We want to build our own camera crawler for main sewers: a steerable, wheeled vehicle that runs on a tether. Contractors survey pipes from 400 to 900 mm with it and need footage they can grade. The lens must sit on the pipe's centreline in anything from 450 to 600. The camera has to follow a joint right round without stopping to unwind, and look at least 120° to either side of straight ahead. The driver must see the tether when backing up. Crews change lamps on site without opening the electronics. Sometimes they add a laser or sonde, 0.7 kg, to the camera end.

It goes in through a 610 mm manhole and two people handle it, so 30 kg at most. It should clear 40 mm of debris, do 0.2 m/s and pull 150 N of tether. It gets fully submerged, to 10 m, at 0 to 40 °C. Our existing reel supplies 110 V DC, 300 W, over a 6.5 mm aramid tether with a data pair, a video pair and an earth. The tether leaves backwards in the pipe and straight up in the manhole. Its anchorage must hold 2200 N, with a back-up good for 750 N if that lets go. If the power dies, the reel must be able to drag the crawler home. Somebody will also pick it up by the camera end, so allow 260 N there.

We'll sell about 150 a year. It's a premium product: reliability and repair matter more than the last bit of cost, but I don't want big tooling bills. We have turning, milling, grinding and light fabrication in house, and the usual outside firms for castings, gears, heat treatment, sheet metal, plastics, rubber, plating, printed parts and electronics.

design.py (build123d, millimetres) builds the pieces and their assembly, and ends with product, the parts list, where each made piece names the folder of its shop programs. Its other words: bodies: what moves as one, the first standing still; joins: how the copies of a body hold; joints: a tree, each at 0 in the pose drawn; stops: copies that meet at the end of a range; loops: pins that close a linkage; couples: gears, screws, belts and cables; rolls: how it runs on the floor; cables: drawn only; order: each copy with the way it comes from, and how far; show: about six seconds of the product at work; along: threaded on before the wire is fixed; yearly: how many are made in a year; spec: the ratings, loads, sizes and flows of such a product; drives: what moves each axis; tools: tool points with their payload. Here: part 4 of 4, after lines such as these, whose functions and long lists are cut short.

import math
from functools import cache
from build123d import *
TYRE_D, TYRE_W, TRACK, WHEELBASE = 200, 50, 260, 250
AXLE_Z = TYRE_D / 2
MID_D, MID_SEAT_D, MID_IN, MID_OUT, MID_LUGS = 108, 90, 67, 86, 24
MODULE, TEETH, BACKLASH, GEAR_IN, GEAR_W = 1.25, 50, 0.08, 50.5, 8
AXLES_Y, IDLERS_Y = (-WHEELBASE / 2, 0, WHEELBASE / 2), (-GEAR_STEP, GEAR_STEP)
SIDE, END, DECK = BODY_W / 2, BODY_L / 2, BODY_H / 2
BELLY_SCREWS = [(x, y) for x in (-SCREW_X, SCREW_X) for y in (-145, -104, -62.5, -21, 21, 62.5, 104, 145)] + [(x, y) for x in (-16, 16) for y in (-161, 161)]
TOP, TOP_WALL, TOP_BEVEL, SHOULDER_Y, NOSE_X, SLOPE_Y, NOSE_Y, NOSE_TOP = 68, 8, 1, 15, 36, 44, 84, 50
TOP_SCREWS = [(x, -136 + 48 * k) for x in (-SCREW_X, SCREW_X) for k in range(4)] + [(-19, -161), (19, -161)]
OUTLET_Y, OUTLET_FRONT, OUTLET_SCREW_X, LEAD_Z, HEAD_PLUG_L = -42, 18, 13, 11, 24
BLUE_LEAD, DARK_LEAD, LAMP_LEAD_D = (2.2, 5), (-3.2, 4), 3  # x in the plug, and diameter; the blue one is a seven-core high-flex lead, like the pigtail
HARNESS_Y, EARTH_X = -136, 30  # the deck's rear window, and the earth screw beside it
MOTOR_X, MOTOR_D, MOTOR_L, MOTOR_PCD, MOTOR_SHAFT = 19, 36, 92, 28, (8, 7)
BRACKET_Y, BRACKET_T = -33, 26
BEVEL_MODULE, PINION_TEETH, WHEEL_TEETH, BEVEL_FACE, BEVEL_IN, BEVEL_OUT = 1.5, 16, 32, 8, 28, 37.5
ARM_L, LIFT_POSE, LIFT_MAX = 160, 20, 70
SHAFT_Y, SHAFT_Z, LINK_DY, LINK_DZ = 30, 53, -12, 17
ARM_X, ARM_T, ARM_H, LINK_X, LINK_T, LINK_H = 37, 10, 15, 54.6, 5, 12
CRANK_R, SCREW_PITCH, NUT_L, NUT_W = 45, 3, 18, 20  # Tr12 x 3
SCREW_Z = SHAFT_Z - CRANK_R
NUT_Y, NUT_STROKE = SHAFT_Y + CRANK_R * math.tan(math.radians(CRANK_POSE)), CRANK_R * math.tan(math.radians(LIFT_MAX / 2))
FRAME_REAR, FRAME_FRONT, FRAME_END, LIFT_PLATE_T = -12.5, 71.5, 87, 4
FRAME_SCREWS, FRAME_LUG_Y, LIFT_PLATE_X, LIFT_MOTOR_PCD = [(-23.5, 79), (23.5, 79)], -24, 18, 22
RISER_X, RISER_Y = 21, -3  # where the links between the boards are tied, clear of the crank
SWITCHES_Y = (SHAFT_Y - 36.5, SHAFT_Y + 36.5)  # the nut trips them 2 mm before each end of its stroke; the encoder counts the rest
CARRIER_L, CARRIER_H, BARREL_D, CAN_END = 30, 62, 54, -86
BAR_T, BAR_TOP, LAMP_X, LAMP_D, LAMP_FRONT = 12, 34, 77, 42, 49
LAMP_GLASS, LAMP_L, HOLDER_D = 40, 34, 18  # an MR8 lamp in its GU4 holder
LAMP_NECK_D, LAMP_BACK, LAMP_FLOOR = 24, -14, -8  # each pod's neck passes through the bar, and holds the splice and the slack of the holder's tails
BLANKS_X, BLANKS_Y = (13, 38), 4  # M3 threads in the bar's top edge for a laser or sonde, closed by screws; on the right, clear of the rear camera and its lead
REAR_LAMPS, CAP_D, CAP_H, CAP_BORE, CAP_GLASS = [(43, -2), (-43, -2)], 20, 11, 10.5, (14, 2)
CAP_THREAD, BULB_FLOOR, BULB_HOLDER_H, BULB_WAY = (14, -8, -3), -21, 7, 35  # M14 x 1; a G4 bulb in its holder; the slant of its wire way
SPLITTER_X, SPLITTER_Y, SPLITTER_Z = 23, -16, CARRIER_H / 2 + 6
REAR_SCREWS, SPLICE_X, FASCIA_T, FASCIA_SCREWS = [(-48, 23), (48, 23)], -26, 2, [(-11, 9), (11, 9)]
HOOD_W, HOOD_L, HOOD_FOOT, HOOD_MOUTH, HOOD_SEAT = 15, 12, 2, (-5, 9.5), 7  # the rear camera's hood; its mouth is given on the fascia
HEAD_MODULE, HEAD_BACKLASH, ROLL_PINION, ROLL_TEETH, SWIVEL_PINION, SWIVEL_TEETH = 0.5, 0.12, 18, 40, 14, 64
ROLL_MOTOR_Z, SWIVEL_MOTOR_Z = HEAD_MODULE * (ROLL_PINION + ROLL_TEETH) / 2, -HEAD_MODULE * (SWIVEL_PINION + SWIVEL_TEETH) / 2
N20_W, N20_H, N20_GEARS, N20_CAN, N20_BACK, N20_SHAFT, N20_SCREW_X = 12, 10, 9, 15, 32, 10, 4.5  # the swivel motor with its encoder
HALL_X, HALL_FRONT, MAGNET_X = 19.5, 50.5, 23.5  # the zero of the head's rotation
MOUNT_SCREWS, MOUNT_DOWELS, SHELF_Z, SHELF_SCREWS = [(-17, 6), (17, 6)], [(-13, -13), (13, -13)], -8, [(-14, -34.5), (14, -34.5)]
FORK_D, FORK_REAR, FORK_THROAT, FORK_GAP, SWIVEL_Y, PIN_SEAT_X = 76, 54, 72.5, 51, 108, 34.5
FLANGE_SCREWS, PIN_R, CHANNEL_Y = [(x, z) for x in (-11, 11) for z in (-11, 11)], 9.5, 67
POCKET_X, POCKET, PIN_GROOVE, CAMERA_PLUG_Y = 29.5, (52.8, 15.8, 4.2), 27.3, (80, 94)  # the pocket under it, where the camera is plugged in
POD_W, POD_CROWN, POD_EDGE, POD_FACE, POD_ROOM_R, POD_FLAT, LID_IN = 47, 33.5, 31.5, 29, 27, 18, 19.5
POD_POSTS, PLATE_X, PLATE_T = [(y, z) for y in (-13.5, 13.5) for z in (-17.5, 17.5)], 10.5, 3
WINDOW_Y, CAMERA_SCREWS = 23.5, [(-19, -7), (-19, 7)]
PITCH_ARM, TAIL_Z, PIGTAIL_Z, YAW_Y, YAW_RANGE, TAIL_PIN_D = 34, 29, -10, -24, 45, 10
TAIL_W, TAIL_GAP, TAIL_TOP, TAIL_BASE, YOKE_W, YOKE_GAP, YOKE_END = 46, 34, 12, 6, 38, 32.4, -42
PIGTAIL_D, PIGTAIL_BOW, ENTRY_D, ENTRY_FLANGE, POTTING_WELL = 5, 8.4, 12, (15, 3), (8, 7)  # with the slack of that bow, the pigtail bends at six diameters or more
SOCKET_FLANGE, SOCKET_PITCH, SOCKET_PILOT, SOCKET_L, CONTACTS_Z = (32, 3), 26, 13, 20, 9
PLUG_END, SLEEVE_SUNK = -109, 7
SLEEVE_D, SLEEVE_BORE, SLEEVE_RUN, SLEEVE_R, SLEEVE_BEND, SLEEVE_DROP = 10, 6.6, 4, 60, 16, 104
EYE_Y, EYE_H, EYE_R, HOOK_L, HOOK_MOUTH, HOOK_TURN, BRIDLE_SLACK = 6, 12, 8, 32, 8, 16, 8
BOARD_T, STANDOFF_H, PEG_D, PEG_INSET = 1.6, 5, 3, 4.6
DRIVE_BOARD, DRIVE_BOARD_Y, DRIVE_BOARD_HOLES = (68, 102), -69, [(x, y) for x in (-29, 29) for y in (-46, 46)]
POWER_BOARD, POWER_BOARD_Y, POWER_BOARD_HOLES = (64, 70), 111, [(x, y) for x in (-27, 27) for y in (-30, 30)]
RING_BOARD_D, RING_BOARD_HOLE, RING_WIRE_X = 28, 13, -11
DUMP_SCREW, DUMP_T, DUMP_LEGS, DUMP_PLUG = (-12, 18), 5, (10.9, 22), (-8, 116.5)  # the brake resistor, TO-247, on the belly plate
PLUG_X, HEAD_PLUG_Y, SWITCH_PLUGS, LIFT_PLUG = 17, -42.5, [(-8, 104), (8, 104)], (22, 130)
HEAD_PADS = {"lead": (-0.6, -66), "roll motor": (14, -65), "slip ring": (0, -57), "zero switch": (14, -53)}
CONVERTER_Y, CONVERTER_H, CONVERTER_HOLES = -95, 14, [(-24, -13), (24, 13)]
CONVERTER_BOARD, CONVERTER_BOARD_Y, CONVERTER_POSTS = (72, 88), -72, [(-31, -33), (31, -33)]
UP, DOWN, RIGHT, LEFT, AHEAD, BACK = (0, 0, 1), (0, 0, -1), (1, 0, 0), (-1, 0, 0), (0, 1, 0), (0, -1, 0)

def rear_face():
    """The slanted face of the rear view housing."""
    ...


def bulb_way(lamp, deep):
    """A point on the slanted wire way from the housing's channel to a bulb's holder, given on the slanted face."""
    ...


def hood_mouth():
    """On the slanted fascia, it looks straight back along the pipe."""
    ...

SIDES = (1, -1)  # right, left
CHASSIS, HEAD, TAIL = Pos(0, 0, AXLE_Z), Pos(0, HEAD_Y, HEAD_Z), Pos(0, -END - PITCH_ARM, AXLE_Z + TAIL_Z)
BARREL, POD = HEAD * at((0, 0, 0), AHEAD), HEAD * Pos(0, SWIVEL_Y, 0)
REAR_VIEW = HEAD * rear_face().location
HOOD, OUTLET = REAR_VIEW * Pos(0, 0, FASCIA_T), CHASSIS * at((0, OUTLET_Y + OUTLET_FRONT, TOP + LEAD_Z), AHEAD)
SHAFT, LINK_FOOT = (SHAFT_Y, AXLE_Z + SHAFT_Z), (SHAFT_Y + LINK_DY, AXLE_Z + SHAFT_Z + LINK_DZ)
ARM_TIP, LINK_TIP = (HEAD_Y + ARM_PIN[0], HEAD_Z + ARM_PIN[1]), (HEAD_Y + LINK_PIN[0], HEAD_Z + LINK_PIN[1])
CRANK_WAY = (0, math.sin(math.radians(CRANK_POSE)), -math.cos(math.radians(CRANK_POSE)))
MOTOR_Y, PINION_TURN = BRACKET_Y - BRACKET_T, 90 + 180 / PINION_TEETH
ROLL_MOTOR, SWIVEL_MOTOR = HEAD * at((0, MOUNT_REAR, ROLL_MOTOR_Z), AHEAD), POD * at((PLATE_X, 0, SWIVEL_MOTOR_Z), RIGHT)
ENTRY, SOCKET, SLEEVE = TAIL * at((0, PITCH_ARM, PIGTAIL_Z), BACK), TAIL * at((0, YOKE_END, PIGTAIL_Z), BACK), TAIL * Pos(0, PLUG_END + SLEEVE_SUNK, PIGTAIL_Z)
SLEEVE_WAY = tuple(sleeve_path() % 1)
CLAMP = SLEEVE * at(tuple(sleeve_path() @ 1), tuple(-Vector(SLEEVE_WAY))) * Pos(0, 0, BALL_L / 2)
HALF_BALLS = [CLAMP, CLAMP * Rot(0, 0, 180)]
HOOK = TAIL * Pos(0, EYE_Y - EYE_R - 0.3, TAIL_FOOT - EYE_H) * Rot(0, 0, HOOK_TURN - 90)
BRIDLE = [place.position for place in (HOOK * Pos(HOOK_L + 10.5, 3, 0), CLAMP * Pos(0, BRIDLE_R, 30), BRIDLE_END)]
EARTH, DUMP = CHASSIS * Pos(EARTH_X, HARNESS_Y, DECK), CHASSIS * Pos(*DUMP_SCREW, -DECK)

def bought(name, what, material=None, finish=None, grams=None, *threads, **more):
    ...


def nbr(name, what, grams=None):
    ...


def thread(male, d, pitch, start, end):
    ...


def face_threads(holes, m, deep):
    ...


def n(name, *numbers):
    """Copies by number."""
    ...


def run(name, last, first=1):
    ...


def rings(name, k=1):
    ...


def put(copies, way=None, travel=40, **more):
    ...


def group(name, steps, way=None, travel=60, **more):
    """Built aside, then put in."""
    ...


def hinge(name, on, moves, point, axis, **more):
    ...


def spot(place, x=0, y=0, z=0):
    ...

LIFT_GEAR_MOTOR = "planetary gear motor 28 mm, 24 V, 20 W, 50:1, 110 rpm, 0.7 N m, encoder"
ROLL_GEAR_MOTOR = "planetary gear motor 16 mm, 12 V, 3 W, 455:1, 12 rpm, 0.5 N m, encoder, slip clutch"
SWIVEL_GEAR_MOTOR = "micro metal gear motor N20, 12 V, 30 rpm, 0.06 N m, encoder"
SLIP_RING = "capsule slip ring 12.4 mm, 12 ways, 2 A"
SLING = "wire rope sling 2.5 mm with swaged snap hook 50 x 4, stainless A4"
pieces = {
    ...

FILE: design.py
    **bought("Zero switch", "Hall effect switch in a 4 x 20 barrel, 5 V, with lead", "brass", "nickel-plated", 1.5), **bought("Zero magnet", "MAGNET 5x3"),
    **bought("Camera plug", "nano strip plug and socket, 12 poles, 1 A", "pbt", "black plastic", 0.4),
    **bought("Bevel pinion", "bevel gear module 1.5, 16 teeth, hardened, bore 8 with flat", "case-hardened steel", "blackened steel", 29, thread(False, 4, 0.7, (3, 0, -BRACKET_Y - 4), (9.3, 0, -BRACKET_Y - 4))),
    **bought("Bevel wheel", "bevel gear module 1.5, 32 teeth, hardened, hexagon bore 12", "case-hardened steel", "blackened steel", 90),
    **bought("Lift motor", LIFT_GEAR_MOTOR, "steel", "grey zinc steel", 190, *face_threads([(s * LIFT_MOTOR_PCD / 2, 0) for s in SIDES], 3, 5)), **bought("Lift motor shaft", LIFT_GEAR_MOTOR, "steel C45", "steel", 4),
    **bought("Roll motor", ROLL_GEAR_MOTOR, "steel", "grey zinc steel", 45, *face_threads([(s * 5.5, 0) for s in SIDES], 2, 4)), **bought("Roll motor shaft", ROLL_GEAR_MOTOR, "steel C45", "steel", 1),
    **bought("Swivel motor", SWIVEL_GEAR_MOTOR, "steel", "zinc steel", 11, *face_threads([(s * N20_SCREW_X, 0) for s in SIDES], 1.6, 1.5)), **bought("Swivel motor shaft", SWIVEL_GEAR_MOTOR, "steel C45", "steel", 0.8),
    **bought("Limit switch", "inductive limit switch M8 x 1, 24 V, with lock nut", "brass", "nickel-plated", 10, thread(True, 8, 1, 0, 7.4)),
    **bought("Slip ring stator", SLIP_RING, "pbt", "black plastic", 6), **bought("Slip ring rotor", SLIP_RING, "pbt", "black plastic", 1),
    **bought("Zoom camera", "10x zoom camera module 21 x 24 x 40, 12 V, 2 W", "pbt", "black plastic", 45, *[thread(False, 2, 0.4, (PLATE_X, y, z), (PLATE_X - 5, y, z)) for y, z in CAMERA_SCREWS]),
    **bought("Window", "sapphire window 35 x 2.5", "glass", "clear", 9.5), **bought("Lamp glass", "borosilicate glass disc 32.6 x 3", "glass", "clear", 5.6),
    **bought("Halogen lamp", "halogen reflector lamp MR8, 24 V, 20 W, with GU4 holder", "glass", "#fff1cf glass", 14),
    **bought("Rear lamp", "halogen capsule lamp G4, 24 V, 5 W", "glass", "#fff1cf glass", 1.5), **bought("Rear lamp holder", "ceramic lamp holder G4, 9 x 7, with PTFE tails", "ceramic", "white ceramic", 1.2),
    **bought("Rear lamp glass", "frosted borosilicate glass disc 14 x 2", "glass", "#fff1cf glass", 0.7), **bought("Rear camera", "sealed rear view camera 12 mm, 12 V, 0.6 W", "glass", "#39424a glass", 3),
    **bought("Lamp lead splitter", "moulded cable splitter, 1 to 3, IP68", "TPU", "#2b2d33 plastic", 6),
    **bought("Converter", "isolated DC/DC converter, quarter brick, 110 V to 24 V, 300 W, current limited", "aluminium", "black plastic", 85),
    **bought("Thermal pad", "self-adhesive soft thermal pad 56 x 20 x 5.5, 5 W/mK", "silicone", "#8d93a1 rubber", 16),
    **bought("Head socket", "sealed bulkhead socket M16 x 1.5, 12 poles, 60 V, 3 A, IP68", "brass", "nickel-plated", 20, thread(True, 16, 1.5, 0, -7), thread(True, 14, 1, 4, 12)),
    **bought("Head plug", "moulded plug with coupling ring, 12 poles, 60 V, 3 A, keyed, IP68", "brass", "#4a4440 nickel-plated", 16, thread(False, 14, 1, 4, 12)),
    **bought("Head fill valve", "gas fill valve M6 x 0.75 with O-ring and cap", "brass", "nickel-plated", 2.5, thread(True, 6, 0.75, 0, -4)),
    **bought("Wear sleeve", "polyurethane hose 10 x 6.6 with stainless braid", "polyurethane rubber", "stainless steel", 14),
    **bought("Head gland", "brass cable gland M16 x 1.5, IP68", "brass", "nickel-plated", 26, thread(True, 16, 1.5, 0, -7)),
    **bought("Outlet grommet", "nylon cable bush 9 x 11 x 12", "PA6", "black plastic", 0.4),
    **nbr("Rear lead grommet", "cable bush 2.5 x 4.5 x 6, NBR", 0.1),
    **bought("Lamp gland", "brass cable gland M12 x 1.5, IP68", "brass", "nickel-plated", 15, thread(True, 12, 1.5, 0, -5.8)),
    **bought("Fill valve", "gas fill valve M8 x 1 with O-ring and cap", "brass", "nickel-plated", 9, thread(True, 8, 1, 0, -8)),
    **bought("Tether socket", "sealed flange socket M24 x 1.5 with 17 mm seal bore, 6 poles and earth, 250 V, 5 A, moulded on a 5 mm high-flex lead, IP68", "brass", "nickel-plated", 50, thread(True, 24, 1.5, CONTACTS_Z, SOCKET_L)),
    **bought("Plug insert", "sealed plug insert, 6 poles and earth, 250 V, 5 A, keyed", "pbt", "black plastic", 4),
    **bought("Towing eye", "small eye bolt M6 x 10, stainless A4", "stainless steel 316", "stainless steel", 14, thread(True, 6, 1, 0, -10)),
    **bought("Snap hook", SLING, "stainless steel 316", "stainless steel", 9),
    **bought("Hook gate", SLING, "stainless steel 316", "stainless steel", 1), **bought("Ferrule", SLING, "stainless steel 316", "stainless steel", 4),
    **bought("Bridle stop", "swaged end stop for 2.5 mm wire rope, stainless A4", "stainless steel 316", "stainless steel", 1.4),  # held by the bridle alone; it is carried with the tail
}

bodies, joints, couples, joins, running_gear, wheel_steps = {"chassis": []}, [], [], [], [], []
for j, (s, side) in enumerate(zip(SIDES, ("right", "left"))):
    outward, inward = (s, 0, 0), (-s, 0, 0)
    running_gear += [put(n("Idler pin", 2 * j + 1, 2 * j + 2), outward)]
    running_gear += [put(n("Bevel wheel", j + 1), path=[[0, 14, 0], [0, 0, -80]])]
    train = []
    for k, (y, place) in enumerate(zip(AXLES_Y, ("rear", "middle", "front"))):
        name, a, w = f"{side} {place} wheel", 3 * j + k + 1, 2 * j + k // 2 + 1
        axle = f"Wheel axle-{w}" if y else f"Middle axle-{j + 1}"
        if y:
            screws = run("Rim screw", 4 * w, 4 * w - 3)
            wheel = n("Hub spacer", w) + n("Inner rim", w) + n("Outer rim", w) + n("Tyre", w) + n("Inner tube", w) + screws
            steps = [put(n("Hub spacer", w)), put(n("Inner rim", w), outward), *group(f"tyre {w}", [put(n("Tyre", w)), put(n("Inner tube", w), outward, 60)], outward),
                     put(n("Outer rim", w), outward, 50), put(screws, outward)]
        else:
            wheel = n("Middle hub", j + 1) + n("Middle tyre", j + 1) + n("Bevel wheel", j + 1) + n("Bevel wheel clip", j + 1)
            steps = [put(wheel[0]), put(wheel[1], outward)]
            joins += [[wheel[1], wheel[0], "glue"], [wheel[3], axle, "snap"]]
        bodies[name] = [axle, f"Axle gear-{a}", *n("Axle bearing inner", a, a + 6), f"Wheel washer-{a}", f"Wheel bolt, thread lock-{a}", *wheel]
        joints.append(hinge(name, "chassis", name, (s * TRACK / 2 if y else s * MID_OUT, y, AXLE_Z), LEFT))
        joins += [[f"Axle gear-{a}", axle, "glue"], [f"Axle seal-{a}", f"Side cover-{j + 1}", "press"], [f"Axle bearing inner-{a}", axle, "press"], [f"Axle bearing inner-{a + 6}", axle, "press"]]
        # Both bearings are pressed on by their inner rings on the bench, with the axle's other end on the anvil; body and cover then shut the outer rings in
        running_gear += group(f"{side} {place} axle", [put(axle), put(n("Axle gear", a), inward, 45), put(rings("Axle bearing", a), inward, 45), put(rings("Axle bearing", a + 6), outward, 70)], outward)
        wheel_steps += [*group(name, steps, outward), put(n("Wheel washer", a), outward), put(n("Wheel bolt, thread lock", a), outward)]  # 6 N m
        train.append((name, f"Axle gear-{a}"))
    for k, (y, place) in enumerate(zip(IDLERS_Y, ("rear", "front"))):
        name, i = f"{side} {place} idler", 2 * j + k + 1
        bodies[name] = [f"Idler gear-{i}", f"Idler bearing outer-{i}"]
        joints.append(hinge(name, "chassis", name, (s * GEAR_IN, y, AXLE_Z), LEFT))
        joins += [[f"Idler pin-{i}", "Body-1", "press"], [f"Idler bearing outer-{i}", f"Idler gear-{i}", "press"], [f"Idler bearing inner-{i}", f"Idler pin-{i}", "press"]]
        running_gear += group(name, [put(n("Idler gear", i)), put(rings("Idler bearing", i), inward)], outward)
        train.insert(2 * k + 1, (name, f"Idler gear-{i}"))
    couples += [{"follows": b[0], "drive": a[0], "ratio": -1, "between": [b[1], a[1]]} for a, b in zip(train, train[1:])]
    name = f"{side} motor shaft"
    bodies[name] = n("Wheel motor shaft", j + 1) + n("Pinion shaft", j + 1) + n("Pinion bearing needles", 2 * j + 1, 2 * j + 2) + n("Bevel pinion", j + 1) + n("Set screw, thread lock", j + 1)
    joints.append(hinge(name, "chassis", name, (s * MOTOR_X, MOTOR_Y, AXLE_Z), AHEAD))
    couples.append({"follows": name, "drive": f"{side} middle wheel", "ratio": -s * WHEEL_TEETH / PINION_TEETH, "between": n("Bevel pinion", j + 1) + n("Bevel wheel", j + 1)})
    running_gear += [put(n("Bevel wheel clip", j + 1), path=[[0, 0, -7], [-s * 4, 0, 0], [0, 0, -70]]),
                     *group(f"{side} side cover", [put(n("Side cover", j + 1)), put(n("Side cover seal", j + 1), inward)], outward, 90),
                     put(run("Side cover screw", 12 * j + 12, 12 * j + 1), outward), put(run("Axle seal", 3 * j + 3, 3 * j + 1), outward, 70)]
    link = f"{side} level link"
    bodies[link] = n("Level link", j + 1) + n("Short bush", 2 * j + 1, 2 * j + 2)
    joints.append(hinge(link, "chassis", link, (s * (LINK_X + LINK_T / 2), *LINK_FOOT), RIGHT))
    joins += [[f"Short bush-{2 * j + 1}", f"Level link-{j + 1}", "press"], [f"Short bush-{2 * j + 2}", f"Level link-{j + 1}", "press"], [f"Link pin clip-{j + 1}", f"Link pin-{j + 1}", "snap"],
              [f"Arm bush-{j + 1}", f"Lift arm-{j + 1}", "press"], [f"Lift shaft bush-{j + 1}", "Top cover-1", "press"], [f"Bracket dowel-{j + 1}", "Motor bracket-1", "press"],
              [f"Roll bearing outer-{j + 1}", "Roll housing-1", "press"], [f"Swivel bearing outer-{j + 1}", f"Pod lid-{j + 1}", "press"],
              [f"Head dowel-{j + 2}", "Roll housing-1", "press"], [f"Tail pin-{j + 1}", "Tail fork-1", "glue"], [f"Tail pin-{j + 3}", "Tail yoke-1", "glue"],
              [f"Rear lamp holder-{j + 1}", "Rear view housing-1", "glue"], [f"Rear lamp glass-{j + 1}", f"Rear lamp cap-{j + 1}", "glue"],
              [f"Thrust bearing outer-{j + 1}", "Lift frame-1", "press"], [f"Thrust bearing inner-{j + 1}", "Lead screw-1", "press"], [f"Cable clamp-{j + 1}", "Wear sleeve-1", "clamp"],
              *[[cup, "Motor bracket-1", "press"] for cup in n("Pinion bearing cup", 2 * j + 1, 2 * j + 2)]]

bodies |= {
    "lift arms": n("Lift shaft") + n("Crank") + n("Crank pin") + [c for name in ("Lift arm", "Arm washer", "Arm screw, thread lock", "Arm bush") for c in n(name, 1, 2)],
    "lift nut": n("Lift nut"),
    "lift screw": n("Lead screw") + n("Lift motor shaft") + n("Thrust bearing inner", 1, 2),
    "head": [*[name + "-1" for name in ("Head carrier", "Light bar", "Rear view housing", "Rear view fascia", "Rear camera", "Rear lead grommet", "Lamp lead splitter", "Roll housing", "Motor can", "Can O-ring", "Roll seal",
                                        "Roll motor mount", "Roll motor", "Roll pinion bush", "Slip ring stator", "Head board", "Head gland", "Head fill valve", "Zero switch", "Rear camera hood", "Stator set screw")],
             *[c for name in ("Lamp pod", "Halogen lamp", "Lamp O-ring", "Lamp glass", "Lamp bezel", "Lamp gland", "Fascia screw", "Rear lamp", "Splitter screw", "Roll bearing outer", "Mount screw",
                              "Lamp spring", "Rear lamp holder", "Rear lamp O-ring", "Rear lamp cap", "Rear lamp glass",
                              "Roll motor screw", "Head board screw", "Arm pivot screw, thread lock", "Link pivot screw, thread lock") for c in n(name, 1, 2)],
             *run("Light bar screw", 4), *run("Lamp screw", 6), *run("Head dowel", 3), *run("Blanking screw", len(BLANKS_X))],
    "roll pinion": n("Roll motor shaft") + n("Roll pinion"),
    "fork": [*[name + "-1" for name in ("Fork", "Roll shaft", "Roll gear", "Roll nut, thread lock", "Slip ring rotor", "Swivel drive pin", "Swivel cable pin", "Cable pin O-ring",
                                        "Zero magnet", "Camera plug", "Cheek cover", "Cheek cover seal", "Rotor sleeve", "Clutch hub", "Clutch spring", "Clutch circlip")],
             *[c for name in ("Roll bearing inner", "Cheek cover screw", "Swivel O-ring", "Swivel pin screw", "Swivel bearing inner") for c in n(name, 1, 2)], *run("Fork screw", 4), "Face O-ring-2", "Head dowel-4"],
    "camera pod": [*[name + "-1" for name in ("Camera pod", "Camera plate", "Zoom camera", "Swivel motor", "Ring light board", "Lens collar", "Window O-ring", "Window", "Window ring")],
                   *[c for name in ("Pod lid", "Pod lid O-ring", "Swivel bearing outer", "Swivel motor screw") for c in n(name, 1, 2)],
                   *run("Pod lid sealing screw", 8), *run("Short pod standoff", 4), *run("Long pod standoff", 4), *n("Small screw", 1, 2)],
    "swivel gear": n("Swivel gear"),
    "swivel pinion": n("Swivel motor shaft") + n("Head pinion"),
    "tail block": n("Tail block") + n("Towing eye"),
    "hook": n("Snap hook") + n("Hook gate") + n("Ferrule"),
    "tail": [*[name + "-1" for name in ("Tail yoke", "Tether socket", "Plug insert", "Plug shell", "Plug O-ring", "Coupling nut", "Wear sleeve", "Bridle stop")],
             *n("Tail pin", 3, 4), *n("Cable clamp", 1, 2), *n("Clamp screw", 1, 2), *run("Socket screw, thread lock", 4)],
}
joints += [
    hinge("lift", "chassis", "lift arms", (0, *SHAFT), RIGHT, range=[-LIFT_POSE, LIFT_MAX - LIFT_POSE]),
    hinge("head level", "lift arms", "head", (0, *ARM_TIP), RIGHT),
    {"name": "lift nut", "type": "slide", "on": "chassis", "moves": "lift nut", "at": [0, NUT_Y, AXLE_Z + SCREW_Z], "axis": AHEAD, "range": [SHAFT_Y - NUT_STROKE - NUT_Y - 0.1, SHAFT_Y + NUT_STROKE - NUT_Y + 0.1]},
    hinge("lift screw", "chassis", "lift screw", (0, FRAME_FRONT, AXLE_Z + SCREW_Z), AHEAD),
    hinge("head rotation", "head", "fork", spot(HEAD), AHEAD),
    hinge("roll pinion", "head", "roll pinion", spot(ROLL_MOTOR), AHEAD),
    hinge("swivel clutch", "fork", "swivel gear", spot(POD), RIGHT, range=[-140, 140], holds_by=["Clutch spring-1", "Swivel gear-1"]),  # it slips only in a knock; the stop pin bounds it and the swivel together
    hinge("head swivel", "swivel gear", "camera pod", spot(POD), RIGHT, range=[-135, 135]),
    hinge("swivel pinion", "camera pod", "swivel pinion", spot(SWIVEL_MOTOR), RIGHT),
    hinge("tail pitch", "chassis", "tail block", spot(TAIL), LEFT, range=[0, 90], holds_by="load"),  # the tether lifts it
    hinge("tail yaw", "tail block", "tail", spot(TAIL, y=YAW_Y), UP, range=[-YAW_RANGE, YAW_RANGE]),
    hinge("hook swing", "tail block", "hook", spot(HOOK), UP, slack=True),  # it is linked through the eye, and the bridle keeps it pointing at the ball
]
couples += [
    {"follows": "lift screw", "drive": "lift nut", "ratio": -360 / SCREW_PITCH, "between": ["Lead screw-1", "Lift nut-1"]},
    {"follows": "roll pinion", "drive": "head rotation", "ratio": -ROLL_TEETH / ROLL_PINION, "between": ["Roll pinion-1", "Roll gear-1"]},
    {"follows": "swivel pinion", "drive": "head swivel", "ratio": SWIVEL_TEETH / SWIVEL_PINION, "between": ["Head pinion-1", "Swivel gear-1"]},
]
joins += [
    ["Type plate-1", "Top cover-1", "glue"], ["Thermal pad-1", "Body-1", "glue"], ["Outlet grommet-1", "Top cover-1", "glue"],
    ["Rear lead grommet-1", "Rear view housing-1", "glue"], ["Zero switch-1", "Roll housing-1", "glue"], ["Zero magnet-1", "Fork-1", "glue"], ["Camera plug-1", "Fork-1", "glue"],
    ["Crank pin-1", "Crank-1", "press"], ["Short bush-5", "Lift frame-1", "press"], ["Roll pinion bush-1", "Roll motor mount-1", "press"], ["Lens collar-1", "Ring light board-1", "glue"],
    ["Roll seal-1", "Roll housing-1", "press"], ["Head dowel-1", "Light bar-1", "press"], ["Head dowel-4", "Fork-1", "press"],
    ["Roll pinion-1", "Roll motor shaft-1", "glue"], ["Head pinion-1", "Swivel motor shaft-1", "glue"], ["Rotor sleeve-1", "Roll shaft-1", "press"], ["Slip ring rotor-1", "Rotor sleeve-1", "press"],
    ["Swivel bearing inner-1", "Clutch hub-1", "press"], ["Clutch circlip-1", "Clutch hub-1", "snap"], ["Ring light board-1", "Camera pod-1", "glue"], ["Rear camera-1", "Rear camera hood-1", "glue"],
    ["Penetrator potting-1", "Penetrator-1", "glue"], ["Plug insert-1", "Plug shell-1", "glue"], ["Wear sleeve-1", "Plug shell-1", "glue"], ["Towing eye-1", "Tail block-1", "glue"],
]

drive_unit = [put("Motor bracket-1"), put(n("Bracket dowel", 1, 2), UP)]
for k in (1, 2):
    drive_unit += [*[put(n("Pinion bearing cup", b) + n("Pinion bearing needles", b), AHEAD) for b in (2 * k - 1, 2 * k)], put(n("Pinion shaft", k), BACK, 50), put(n("Pinion thrust washer", k), AHEAD),
                   put(n("Wheel motor", k) + n("Wheel motor shaft", k), BACK), put(run("Wheel motor screw", 4 * k, 4 * k - 3), AHEAD, 50),
                   put(n("Bevel pinion", k), AHEAD), put(n("Set screw, thread lock", k), (math.cos(math.radians(PINION_TURN)), 0, -math.sin(math.radians(PINION_TURN))), 20)]
lift_drive = [put("Lift frame-1"), put("Short bush-5", AHEAD, 15), put(rings("Thrust bearing"), AHEAD), put("Lift nut-1", UP), put("Lead screw-1", AHEAD, 120), put(rings("Thrust bearing", 2), AHEAD),
              *group("lift motor", [put("Lift motor plate-1"), put(n("Lift motor") + n("Lift motor shaft"), AHEAD), put(n("Lift motor screw", 1, 2), BACK)], AHEAD),
              put(n("Lift plate screw", 1, 2), AHEAD, 80), put(n("Limit switch", 1, 2), DOWN)]
belly = [put("Belly plate-1"), put(n("Converter") + n("Converter standoff", 1, 2) + run("Board standoff", 8, 5), UP), put(n("Converter board") + n("Power board"), UP),
         put(n("Converter screw", 1, 2) + run("Board screw", 10, 5), UP), *[put(n(name), UP) for name in ("Brake resistor", "Resistor washer", "Resistor screw", "Belly seal")]]
top = [put("Top cover-1"), put("Crank-1", CRANK_WAY), put("Lift shaft-1", RIGHT, 110), put("Lift shaft O-ring-1", RIGHT), put("Lift shaft O-ring-2", LEFT),
       put("Lift shaft bush-1", RIGHT), put("Lift shaft bush-2", LEFT), put("Crank pin-1", CRANK_WAY, 80),
       put("Outlet grommet-1", UP), put("Face O-ring-1", UP), put("Lead outlet-1", UP), put(n("Outlet screw", 1, 2), UP), put("Head socket-1", AHEAD, 20)]  # its crimped wires go into their plug once they are through
slant = tuple(rear_face().z_dir)
rear_view = [put("Rear view housing-1"), put("Rear lead grommet-1", BACK), put(n("Rear lamp holder", 1, 2), slant), put("Rear view fascia-1", slant),
             *group("rear camera", [put("Rear camera hood-1"), put("Rear camera-1", BACK)], slant), put(n("Fascia screw", 1, 2), slant), put(n("Rear lamp", 1, 2) + n("Rear lamp O-ring", 1, 2), slant)]
for k in (1, 2):
    rear_view += group(f"lamp cap {k}", [put(n("Rear lamp cap", k)), put(n("Rear lamp glass", k), slant)], slant)
clutch = [put("Clutch hub-1"), *[put(n(name), LEFT) for name in ("Swivel gear", "Clutch spring", "Clutch circlip")]]  # greased; a sleeve presses spring and circlip home together
pod = [put("Camera pod-1"),
       *group("camera", [put("Camera plate-1"), put(n("Swivel motor") + n("Swivel motor shaft"), LEFT), put(n("Swivel motor screw", 1, 2), RIGHT), put("Head pinion-1", RIGHT), put("Zoom camera-1", LEFT),
                         put(n("Small screw", 1, 2), RIGHT), put(run("Short pod standoff", 4), RIGHT), put(run("Long pod standoff", 4), LEFT)], RIGHT),
       *group("right lid", [put("Pod lid-1"), put(rings("Swivel bearing"), LEFT), *group("clutch", clutch, LEFT), put("Pod lid O-ring-1", LEFT)], RIGHT), put(run("Pod lid sealing screw", 4), RIGHT),
       *group("left lid", [put("Pod lid-2"), put(rings("Swivel bearing", 2), RIGHT), put("Pod lid O-ring-2", RIGHT)], LEFT), put(run("Pod lid sealing screw", 8, 5), LEFT),
       put("Ring light board-1", AHEAD), put("Lens collar-1", AHEAD), put("Window O-ring-1", AHEAD), put("Window-1", AHEAD), put("Window ring-1", AHEAD)]
# The pod goes into the fork closed; its lead is then drawn out through the left cheek, and the cable pin is threaded over it
fork = [put("Fork-1"), put(n("Face O-ring", 2) + n("Zero magnet"), BACK), put("Roll shaft-1", BACK), put(run("Fork screw", 4), BACK, 70), *group("pod", pod, AHEAD, 80), put("Head dowel-4", RIGHT),
        *group("drive pin", [put("Swivel drive pin-1"), put("Swivel O-ring-1", LEFT)], RIGHT), *group("cable pin", [put("Swivel cable pin-1"), put("Cable pin O-ring-1", RIGHT), put("Swivel O-ring-2", RIGHT)], LEFT),
        put(n("Swivel pin screw", 1, 2), RIGHT)]
camera_head = [put("Roll housing-1"), put(rings("Roll bearing"), BACK), put(rings("Roll bearing", 2), AHEAD), put("Roll seal-1", AHEAD), put(n("Head dowel", 2, 3), BACK), put("Zero switch-1", BACK, 80), put("Can O-ring-1", BACK),
               *group("fork", fork, AHEAD, 90), put("Roll gear-1", BACK), put("Roll nut, thread lock-1", BACK), put("Rotor sleeve-1", BACK),
               *group("roll drive", [put("Roll motor mount-1"), put("Roll pinion bush-1", AHEAD), put(n("Roll motor") + n("Roll motor shaft"), BACK), put(n("Roll motor screw", 1, 2), AHEAD), put("Roll pinion-1", AHEAD)], BACK),
               put(n("Mount screw", 1, 2), BACK, 70), put(n("Slip ring stator") + n("Slip ring rotor"), BACK, 70), put("Stator set screw-1", LEFT), put("Head board-1", DOWN), put(n("Head board screw", 1, 2), DOWN),
               put(n("Camera plug") + n("Cheek cover seal"), LEFT), put("Cheek cover-1", LEFT), put(n("Cheek cover screw", 1, 2), LEFT)]
head = [put("Head carrier-1"), put("Light bar-1", AHEAD), put(run("Light bar screw", 4), AHEAD), put("Head dowel-1", AHEAD), *group("camera head", camera_head, AHEAD, 110), put("Motor can-1", BACK, 90), put("Head gland-1", BACK),
        put(n("Head fill valve") + run("Blanking screw", len(BLANKS_X)), UP), *group("rear view", rear_view, UP), put(n("Lamp screw", 5, 6), BACK, 45), put("Lamp lead splitter-1", UP), put(n("Splitter screw", 1, 2), UP)]
# The pods' necks stand in line with the arms' pivot screws, so the pods go on after those
headlamps = [put(n("Lamp pod", 1, 2), AHEAD), put(run("Lamp screw", 4) + n("Lamp gland", 1, 2), BACK, 45), *[put(n(name, 1, 2), AHEAD, 70) for name in ("Lamp spring", "Halogen lamp", "Lamp O-ring", "Lamp glass", "Lamp bezel")]]
arms = []
for k, s in zip((1, 2), SIDES):
    arms += [*group(f"arm {k}", [put(n("Lift arm", k)), put(n("Arm bush", k), (-s, 0, 0))], (s, 0, 0)), put(n("Arm washer", k), (s, 0, 0)), put(n("Arm screw, thread lock", k), (s, 0, 0))]
arms += [put("Link bracket-1", RIGHT), put("Link bracket-2", LEFT), put(run("Link bracket screw", 4), UP), *group("head", head, UP, 90)]
for k, s in zip((1, 2), SIDES):
    arms += [put(n("Arm pivot screw, thread lock", k), (s, 0, 0)), *group(f"link {k}", [put(n("Level link", k)), put(n("Short bush", 2 * k - 1, 2 * k), (-s, 0, 0))], UP),
             put(n("Link pin", k) + n("Link pivot screw, thread lock", k), (s, 0, 0)), put(n("Link pin clip", k), UP)]
tether_plug = [put("Plug shell-1"), put("Plug insert-1", AHEAD), put("Plug O-ring-1", AHEAD), put("Coupling nut-1", BACK, 60), put("Wear sleeve-1", BACK),
               *[put(n(name, k), tuple(half.y_axis.direction)) for name in ("Cable clamp", "Clamp screw") for k, half in enumerate(HALF_BALLS, 1)]]
towing_gear = [put(n("Snap hook") + n("Hook gate") + n("Ferrule")),
               put("Towing eye-1", turn={"at": spot(HOOK), "axis": tuple(HOOK.z_axis.direction), "angle": 90}, path=[tuple(HOOK.x_axis.direction * (4 + HOOK_MOUTH / 2)), tuple(HOOK.y_axis.direction * -40)], aside={"Hook gate-1": tuple(HOOK.x_axis.direction * (HOOK_MOUTH + 2.5))})]
order = [
    put("Body-1"), *group("drive unit", drive_unit, DOWN, 90), put(run("Bracket screw", 4), UP), *running_gear,
    *group("lift drive", lift_drive, DOWN, 90), put(n("Lift frame screw", 1, 2), DOWN, 80), put("Lift lug screw-1", UP),
    put("Fill valve-2", BACK), *group("penetrator", [put("Penetrator-1"), put("Penetrator potting-1", in_place="poured"), put("Penetrator O-ring-1", AHEAD)], BACK), put("Tail fork-1", BACK), put(run("Tail fork screw", 4), BACK, 60),
    *group("tail joint", [put("Tail block-1"), put("Tail yoke-1", BACK), put("Tail pin-3", UP), put("Tail pin-4", DOWN)], BACK), put("Tail pin-1", RIGHT), put("Tail pin-2", LEFT),
    put("Tether socket-1", BACK), put(run("Socket screw, thread lock", 4), BACK),  # yoke, block and fork are threaded on its lead before the penetrator is potted on
    put("Earth terminal-1", UP), put("Earth washer-1", UP), put("Earth screw-1", UP),
    put(run("Board standoff", 4) + n("Thermal pad") + n("Top cover seal"), UP), put("Drive board-1", UP), put(run("Board screw", 4), UP),
    *group("top", top, path=[[0, -18 * CRANK_WAY[1], -18 * CRANK_WAY[2]], [0, 0, 60]]), put(run("Top cover screw", len(TOP_SCREWS)) + n("Nose screw", 1, 2), UP),  # the crank is seen onto the nut through the open belly
    *group("belly", belly, DOWN), put(run("Belly screw", len(BELLY_SCREWS)), DOWN),
    put("Valve O-ring-1", UP), put(n("Type plate") + n("Keeper strip"), UP), put(n("Fill valve") + n("Keeper screw"), UP), *arms, *headlamps, put("Head plug-1", AHEAD, 20),
    *group("tether plug", tether_plug, BACK), *group("towing gear", towing_gear, DOWN), put("Bridle stop-1", SLEEVE_WAY), *wheel_steps,
]


def on(body, place, *points):
    return [(body, Vector(spot(place, *p))) for p in points]


def lead(d, finish, *runs, bend=0):
    """A cable along straight runs, with its corners rounded."""
    stations, through = [station for run in runs for station in run], []
    ways = [(b[1] - a[1]).normalized() for a, b in zip(stations, stations[1:])]
    for (body, point), before, after in zip(stations, ways[:1] + ways, ways + ways[-1:]):
        back = (bend or 3.3 * d) * math.tan(math.radians(before.get_angle(after)) / 2)
        ends = [(point - before * back, before), (point + after * back, after)] if back > 0.3 else [(point, after)]
        through += [[body, [round(v, 2) for v in p], [round(v, 3) for v in way]] for p, way in ends]
    return {"d": d, "finish": finish, "through": through}


def inside(*points):
    return on("chassis", CHASSIS, *points)


def on_head(*points):
    return on("head", HEAD, *points)


def in_pod(*points):
    return on("camera pod", POD, *points)


TETHER, BLUE, DARK, POWER, SIGNAL = "black rubber", "#4f7fae plastic", "#39465a plastic", "red plastic", "grey plastic"
PAIR = (POWER, -2), ("black plastic", -3.4)  # two single wires, side by side
DRIVE_REAR, DRIVE_FRONT, DRIVE_Z = DRIVE_BOARD_Y - DRIVE_BOARD[1] / 2, DRIVE_BOARD_Y + DRIVE_BOARD[1] / 2, DECK + STANDOFF_H + BOARD_T + 4
POWER_REAR, POWER_Z, OUTLET_Z = POWER_BOARD_Y - POWER_BOARD[1] / 2, STANDOFF_H + BOARD_T + 4 - DECK, TOP + LEAD_Z
CONVERTER_FRONT, CONVERTER_Z = CONVERTER_BOARD_Y + CONVERTER_BOARD[1] / 2, CONVERTER_H - 4 - DECK
QUADS = (-1.8, 0, 1.8)  # the slip ring's twelve 0.7 mm wires, twisted in fours
KNEE = -SLEEVE_RUN - SLEEVE_SUNK - SLEEVE_R * math.tan(math.radians(SLEEVE_BEND / 2))
SPLICE, ENTRY_Y, ENTRY_Z = on("head", REAR_VIEW, (SPLICE_X, -3.5, -10)), 6 - END, TAIL_Z + PIGTAIL_Z
PIGTAIL = [("tail", YOKE_END, PIGTAIL_Z), ("tail block", (YOKE_END + PITCH_ARM) / 2, PIGTAIL_Z - PIGTAIL_BOW), ("chassis", PITCH_ARM, PIGTAIL_Z), ("chassis", PITCH_ARM + 6, PIGTAIL_Z)]

# Rails
#   110 V, 3 A: isolated supply on the reel, fused there at 4 A, through tether, socket, pigtail and penetrator to the converter board (fuse, surge diodes, bulk capacitors, bleeder).
#               The stop button is on the reel and cuts this rail; the planetary gear motors then turn backward, and the crawler can be winched back (see the brake chopper).
#   Earth: the tether's seventh core, from the reel's earth to the screw on the deck. The reel's insulation monitor cuts the 110 V if either pole leaks to it.
#   24 V, 12.5 A: converter board to power board, and on through the left link to the drive board. Its return is bonded to the hull at the converter board.
#   12 V, 1 A: step-down module on the power board, through the right link and the blue lead. Each board makes its own 5 V and has a controller on the RS-485 pair.
# Loads and inputs
#   wheel motors (2 A at rated torque, held to 3 A at peak by the controller) and their encoders: a bridge each on the drive board, motor leads through the rear window
#   lift motor (0.9 A; the bridge limits it to 1 A, which the crank and arms bear at a stall), its encoder and both limit switches (0.1 A resettable fuse): bridge and inputs on the power board
#   brake resistor (10 ohm, 2.8 A): a chopper on the power board, fed by the rail itself, holds that to 27.5 V while the motors generate. It can take 76 W; the tyres skid at about 46
#   pressure, temperature and inclination sensors: on the drive board; commands: the tether's RS-485 pair; video: line driver on the drive board, the tether's second pair
#   front and rear lamps (2.1 A, 3 A fuse): dimmer on the drive board, head plug, dark lead, splitter, lamp leads; rear camera: 12 V and video in the same lead
#   roll motor (0.3 A), its encoder, the zero switch and the head's own pressure sensor: bridge and inputs on the head board, which the blue lead feeds
#   swivel motor (0.2 A) and encoder (zeroed on the stop pin), zoom camera, ring light: bridge and switch on the head board, slip ring, roll shaft, camera plug in the fork's cheek, cable pin
cables = [
    lead(6.5, TETHER, on("tail", SOCKET, (0, 0, CONTACTS_Z + 14)), on("tail", SLEEVE, (0, KNEE, 0)), on("tail", CLAMP, (0, 0, -80)), bend=SLEEVE_R),
    # The plug's potted aramid takes the pull. The bridle is a safety line: its eye pitches with the tail and its hook swings with the yaw, so it keeps its slack, and it holds the crawler if the plug lets go
    lead(2.5, "stainless steel", zip(("hook", "tail", "tail"), BRIDLE), bend=40),
    {"d": PIGTAIL_D, "finish": TETHER, "through": [[body, spot(TAIL, 0, y, z), AHEAD] for body, y, z in PIGTAIL]},
    lead(2, SIGNAL, inside((-1.6, ENTRY_Y, ENTRY_Z), (-1.6, -140, ENTRY_Z), (-1.6, -140, DRIVE_Z), (-1.6, DRIVE_REAR, DRIVE_Z))),
    lead(1.6, "#8fb52a plastic", inside((0, ENTRY_Y, ENTRY_Z + 2.3), (0, -144, ENTRY_Z + 2.3), (4, HARNESS_Y, DECK + 1.7), (EARTH_X - 11.5, HARNESS_Y, DECK + 1.7))),
    lead(4, POWER, inside((PLUG_X, CONVERTER_FRONT, CONVERTER_Z), (PLUG_X, -16, CONVERTER_Z), (0, 20, POWER_Z), (0, POWER_REAR, POWER_Z))),
    *[lead(4, POWER, inside((s * PLUG_X, DRIVE_REAR, DRIVE_Z), (s * MOTOR_X, -144, DRIVE_Z), (s * MOTOR_X, -144, 0.38 * MOTOR_D))) for s in SIDES],

    # The leads to the belly plate's boards have loops: it can be held 70 mm off while they are plugged in
    lead(3, POWER, inside((1.2, ENTRY_Y, ENTRY_Z), (1.2, -146, ENTRY_Z), (1.2, -146, -22), (2, -15, -22), (-PLUG_X, -15, CONVERTER_Z), (-PLUG_X, CONVERTER_FRONT, CONVERTER_Z))),
    *[lead(4, finish, inside(*[(s * x, y, z) for x, y, z in ((PLUG_X, POWER_REAR, POWER_Z), (PLUG_X, 62, POWER_Z), (32, 62, 15), (32, 34, 15), (32, 34, -33), (RISER_X, RISER_Y, -33),
                                                            (RISER_X, RISER_Y, DRIVE_Z), (PLUG_X, DRIVE_FRONT, DRIVE_Z))])) for s, finish in zip(SIDES, (SIGNAL, POWER))],
    *[lead(2.5, finish, inside(*[(LIFT_PLUG[0], LIFT_PLUG[1] + 2 * k, z) for z in (POWER_Z + 2, k - 11)], (27.5 + k, 96, k - 11), *[(x, y, SCREW_Z + k) for x, y in ((31.5 + k, 96), (31.5 + k, 149), (10.5, 149))]))
      for k, finish in ((-1.5, POWER), (1.5, SIGNAL))],  # the lift motor's pair, and its encoder's lead
    *[lead(2.5, SIGNAL, inside((x / 2, y, -21), (1.5 * x, y, -21), (1.5 * x, 82, -19), (3.8 * x, 94, -19), (3.8 * x, 142, -19), (x, 142, -19), (x, end, -19), (x, end, POWER_Z + 2)), bend=7.5)
      for y, (x, end) in zip(SWITCHES_Y, SWITCH_PLUGS)],
    *[lead(1.5, finish, on("chassis", DUMP, *[(s * DUMP_LEGS[0] / 2, DUMP_LEGS[1] + y, DUMP_T / 2) for y in (0, 5)]),
           inside(*[(DUMP_PLUG[0] + 2.6 * s, y, z) for y, z in ((56, -23.5), (DUMP_PLUG[1], -23.5), (DUMP_PLUG[1], POWER_Z + 2))]), bend=4.6) for s, (finish, _) in zip(SIDES, PAIR)],
    # So have the head socket's leads, under the top cover
    *[lead(3, finish, inside(*[(s * x, y, z) for x, y, z in ((6, HEAD_PLUG_Y - 6, DRIVE_Z), (6, -63, DRIVE_Z), (28, -63, 55), (28, OUTLET_Y - 1, 55), (1.6, OUTLET_Y - 1, 55), (1.6, OUTLET_Y - 1, OUTLET_Z),
                                                            (1.6, OUTLET_Y + OUTLET_FRONT - 7, OUTLET_Z))]), bend=9) for s, finish in zip(SIDES, (BLUE, DARK))],
    # Both leads arch up between the arms. The blue one has 180 mm from plug to gland, and bends on 18 mm or more at every height of the lift
    lead(BLUE_LEAD[1], BLUE, on("chassis", OUTLET, *[(BLUE_LEAD[0], 0, HEAD_PLUG_L + z) for z in (0, 20.5)]), on_head((10, -169, 48), (8, -126.5, 48), (0, -127.5, 0), (0, CAN_END + 9, 0)), bend=20),
    lead(DARK_LEAD[1], DARK, on("chassis", OUTLET, *[(DARK_LEAD[0], 0, HEAD_PLUG_L + z) for z in (0, 16)]), on_head((-3, -161, 34), (-16, -85, 50), (-9, -44, SPLITTER_Z), (-9, SPLITTER_Y - 5.5, SPLITTER_Z)), bend=16),
    *[lead(LAMP_LEAD_D, SIGNAL, on_head((s * 12, SPLITTER_Y + 5.5, SPLITTER_Z), (s * 15, -3, 35), (s * 42, -5, 34), (s * 67, -7, 18), (s * 69, LAMP_BACK - 29, 18), (s * LAMP_X, LAMP_BACK - 29, 0), (s * LAMP_X, LAMP_GLASS - LAMP_L, 0)), bend=9) for s in SIDES],
    lead(2.5, SIGNAL, on_head(*[(x, y, SPLITTER_Z) for x, y in ((0, SPLITTER_Y + 5.5), (0, -2.5), (SPLICE_X, 4.5))]), SPLICE, bend=7.5),
    *[lead(1, finish, SPLICE, on("head", REAR_VIEW, *[(x, y + 0.6 * s, z) for x, y, z in (*way, bulb_way(lamp, deep), bulb_way(lamp, -BULB_FLOOR - 2))]), bend=3)
      for s, (finish, _) in zip(SIDES, PAIR) for lamp, way, deep in zip(REAR_LAMPS, ([(SPLICE_X + 2, -2, -2.5)], []), (2.5, 8))],
    lead(1.7, SIGNAL, SPLICE, on("head", REAR_VIEW, (SPLICE_X + 2, 2, -3.5), (0, 2, -3.5)), on("head", HOOD * hood_mouth().location, (0, -1, -HOOD_SEAT)), bend=5.1),
    lead(3, BLUE, on_head((0, CAN_END + 9, 0), (*HEAD_PADS["lead"], 0), (*HEAD_PADS["lead"], SHELF_Z)), bend=7.5),
    *[lead(1.2, finish, on_head((HEAD_PADS["roll motor"][0], -65 + z, SHELF_Z), (14, -66 + z, ROLL_MOTOR_Z), (6.1, -66 + z, ROLL_MOTOR_Z))) for finish, z in PAIR],
    lead(1.7, SIGNAL, on_head((HALL_X, HALL_FRONT - 20, 0), (HALL_X, -40, 0), (*HEAD_PADS["zero switch"], 0), (*HEAD_PADS["zero switch"], SHELF_Z))),
    *[lead(1.7, "white plastic", on_head((x, HEAD_PADS["slip ring"][1], SHELF_Z), (x, HEAD_PADS["slip ring"][1], 0), (x, -46, 0))) for x in QUADS],
    *[lead(1.7, "white plastic", on("fork", HEAD, (0, -21.9, z), (0, CHANNEL_Y - 0.7, z), (-POCKET_X - 1.7, CHANNEL_Y - 0.7, z), (-POCKET_X - 1.7, CAMERA_PLUG_Y[0], z)), bend=5.2) for z in QUADS],
    # The wires for the swivel motor and the ring light are drawn on from the camera's side
    *[lead(1.7, "white plastic", on("fork", HEAD, (-POCKET_X - 2.2, CAMERA_PLUG_Y[1], z), (-POCKET_X - 2.2, SWIVEL_Y + 0.8, z), (-19, SWIVEL_Y + 0.8, z)), in_pod((-PLATE_X, 0.8, z)), bend=5.2) for z in QUADS],
    *[lead(0.7, finish, in_pod((-PLATE_X, s, -6), (-16, s, -6), (-16, s, SWIVEL_MOTOR_Z + N20_H / 2))) for s, (finish, _) in zip(SIDES, PAIR)],
    *[lead(0.7, finish, in_pod(*[(x, y, 1.4 * s) for x, y in ((-PLATE_X, 4), (-16, 4), (RING_WIRE_X - 1.5, 13), (RING_WIRE_X, 16), (RING_WIRE_X, POD_FLAT + 1.5))])) for s, (finish, _) in zip(SIDES, PAIR)],
]

product = {
    "name": "Sewer pipe inspection crawler", "yearly": 150, "pieces": pieces, "bodies": bodies, "joins": joins, "joints": joints, "couples": couples, "order": order, "cables": cables,
    "loops": [*[{"between": [f"{side} level link", "head"], "at": [s * (LINK_X + LINK_T / 2), *LINK_TIP], "axis": RIGHT} for s, side in zip(SIDES, ("right", "left"))],
              {"type": "slot", "between": ["lift arms", "lift nut"], "at": [0, NUT_Y, AXLE_Z + SCREW_Z], "axis": RIGHT, "along": CRANK_WAY}],
    "stops": [{"joint": "tail pitch", "at": angle, "between": ["Tail block-1", "Tail fork-1"]} for angle in (0, 90)]
    + [{"joint": "tail yaw", "at": s * YAW_RANGE, "between": ["Tail yoke-1", "Tail block-1"]} for s in SIDES],
    "rolls": {"along": AHEAD, "wheels": [[f"{side} {place} wheel", f"Tyre-{2 * j + k + 1}"] for j, side in enumerate(("right", "left")) for k, place in enumerate(("rear", "front"))]},
    # Each wheel motor turns its side's middle axle, and the spur gears take that on 1 to 1; the drive is listed at the rear wheel, which meets the ground
    "drives": [*[{"joint": f"{side} rear wheel", "by": n("Wheel motor", k) + n("Wheel motor shaft", k), "rated": 10, "peak": 16, "speed": 144} for k, side in ((1, "right"), (2, "left"))],
               {"joint": "lift", "by": n("Lift motor") + n("Lift motor shaft"), "rated": 12, "peak": 20, "speed": 6},
               {"joint": "head rotation", "by": n("Roll motor") + n("Roll motor shaft"), "rated": 1, "peak": 1.4, "speed": 30},
               {"joint": "head swivel", "by": n("Swivel motor") + n("Swivel motor shaft"), "rated": 0.25, "peak": 0.6, "speed": 30}],
    "tools": [{"on": "Light bar-1", "at": spot(HEAD, y=BAR_T, z=BAR_TOP - 4), "payload_kg": 0.7}],  # a laser or sonde; with the head and lamps, which are drawn, the lift carries 3 kg
    "show": [{"move": {"roll": 300, "lift": -LIFT_POSE}, "seconds": 1.5}, {"light": True, "seconds": 0.3}, {"move": {"lift": LIFT_MAX - LIFT_POSE}, "seconds": 1.5},
             {"move": {"head swivel": 90}, "seconds": 0.8}, {"move": {"head rotation": 360}, "seconds": 1.6},
             {"move": {"head swivel": 0, "lift": 0, "roll": 0, "tail pitch": 30, "tail yaw": 20}, "seconds": 1.3}],
    "spec": {"grams": 25000, "volts": 110, "watts": 300, "ip": 68, "depth_m": 10, "celsius": [0, 40], "use": "vehicle, wet",
             "loads": [{"on": "Plug shell-1", "newtons": 2200, "way": BACK},  # the tether's anchorage
                       {"on": "Towing eye-1", "newtons": 750, "way": BACK},  # the bridle, up to the ball's grip
                       {"on": "Light bar-1", "newtons": 260, "way": UP}]},  # the crawler lifted by its head
}
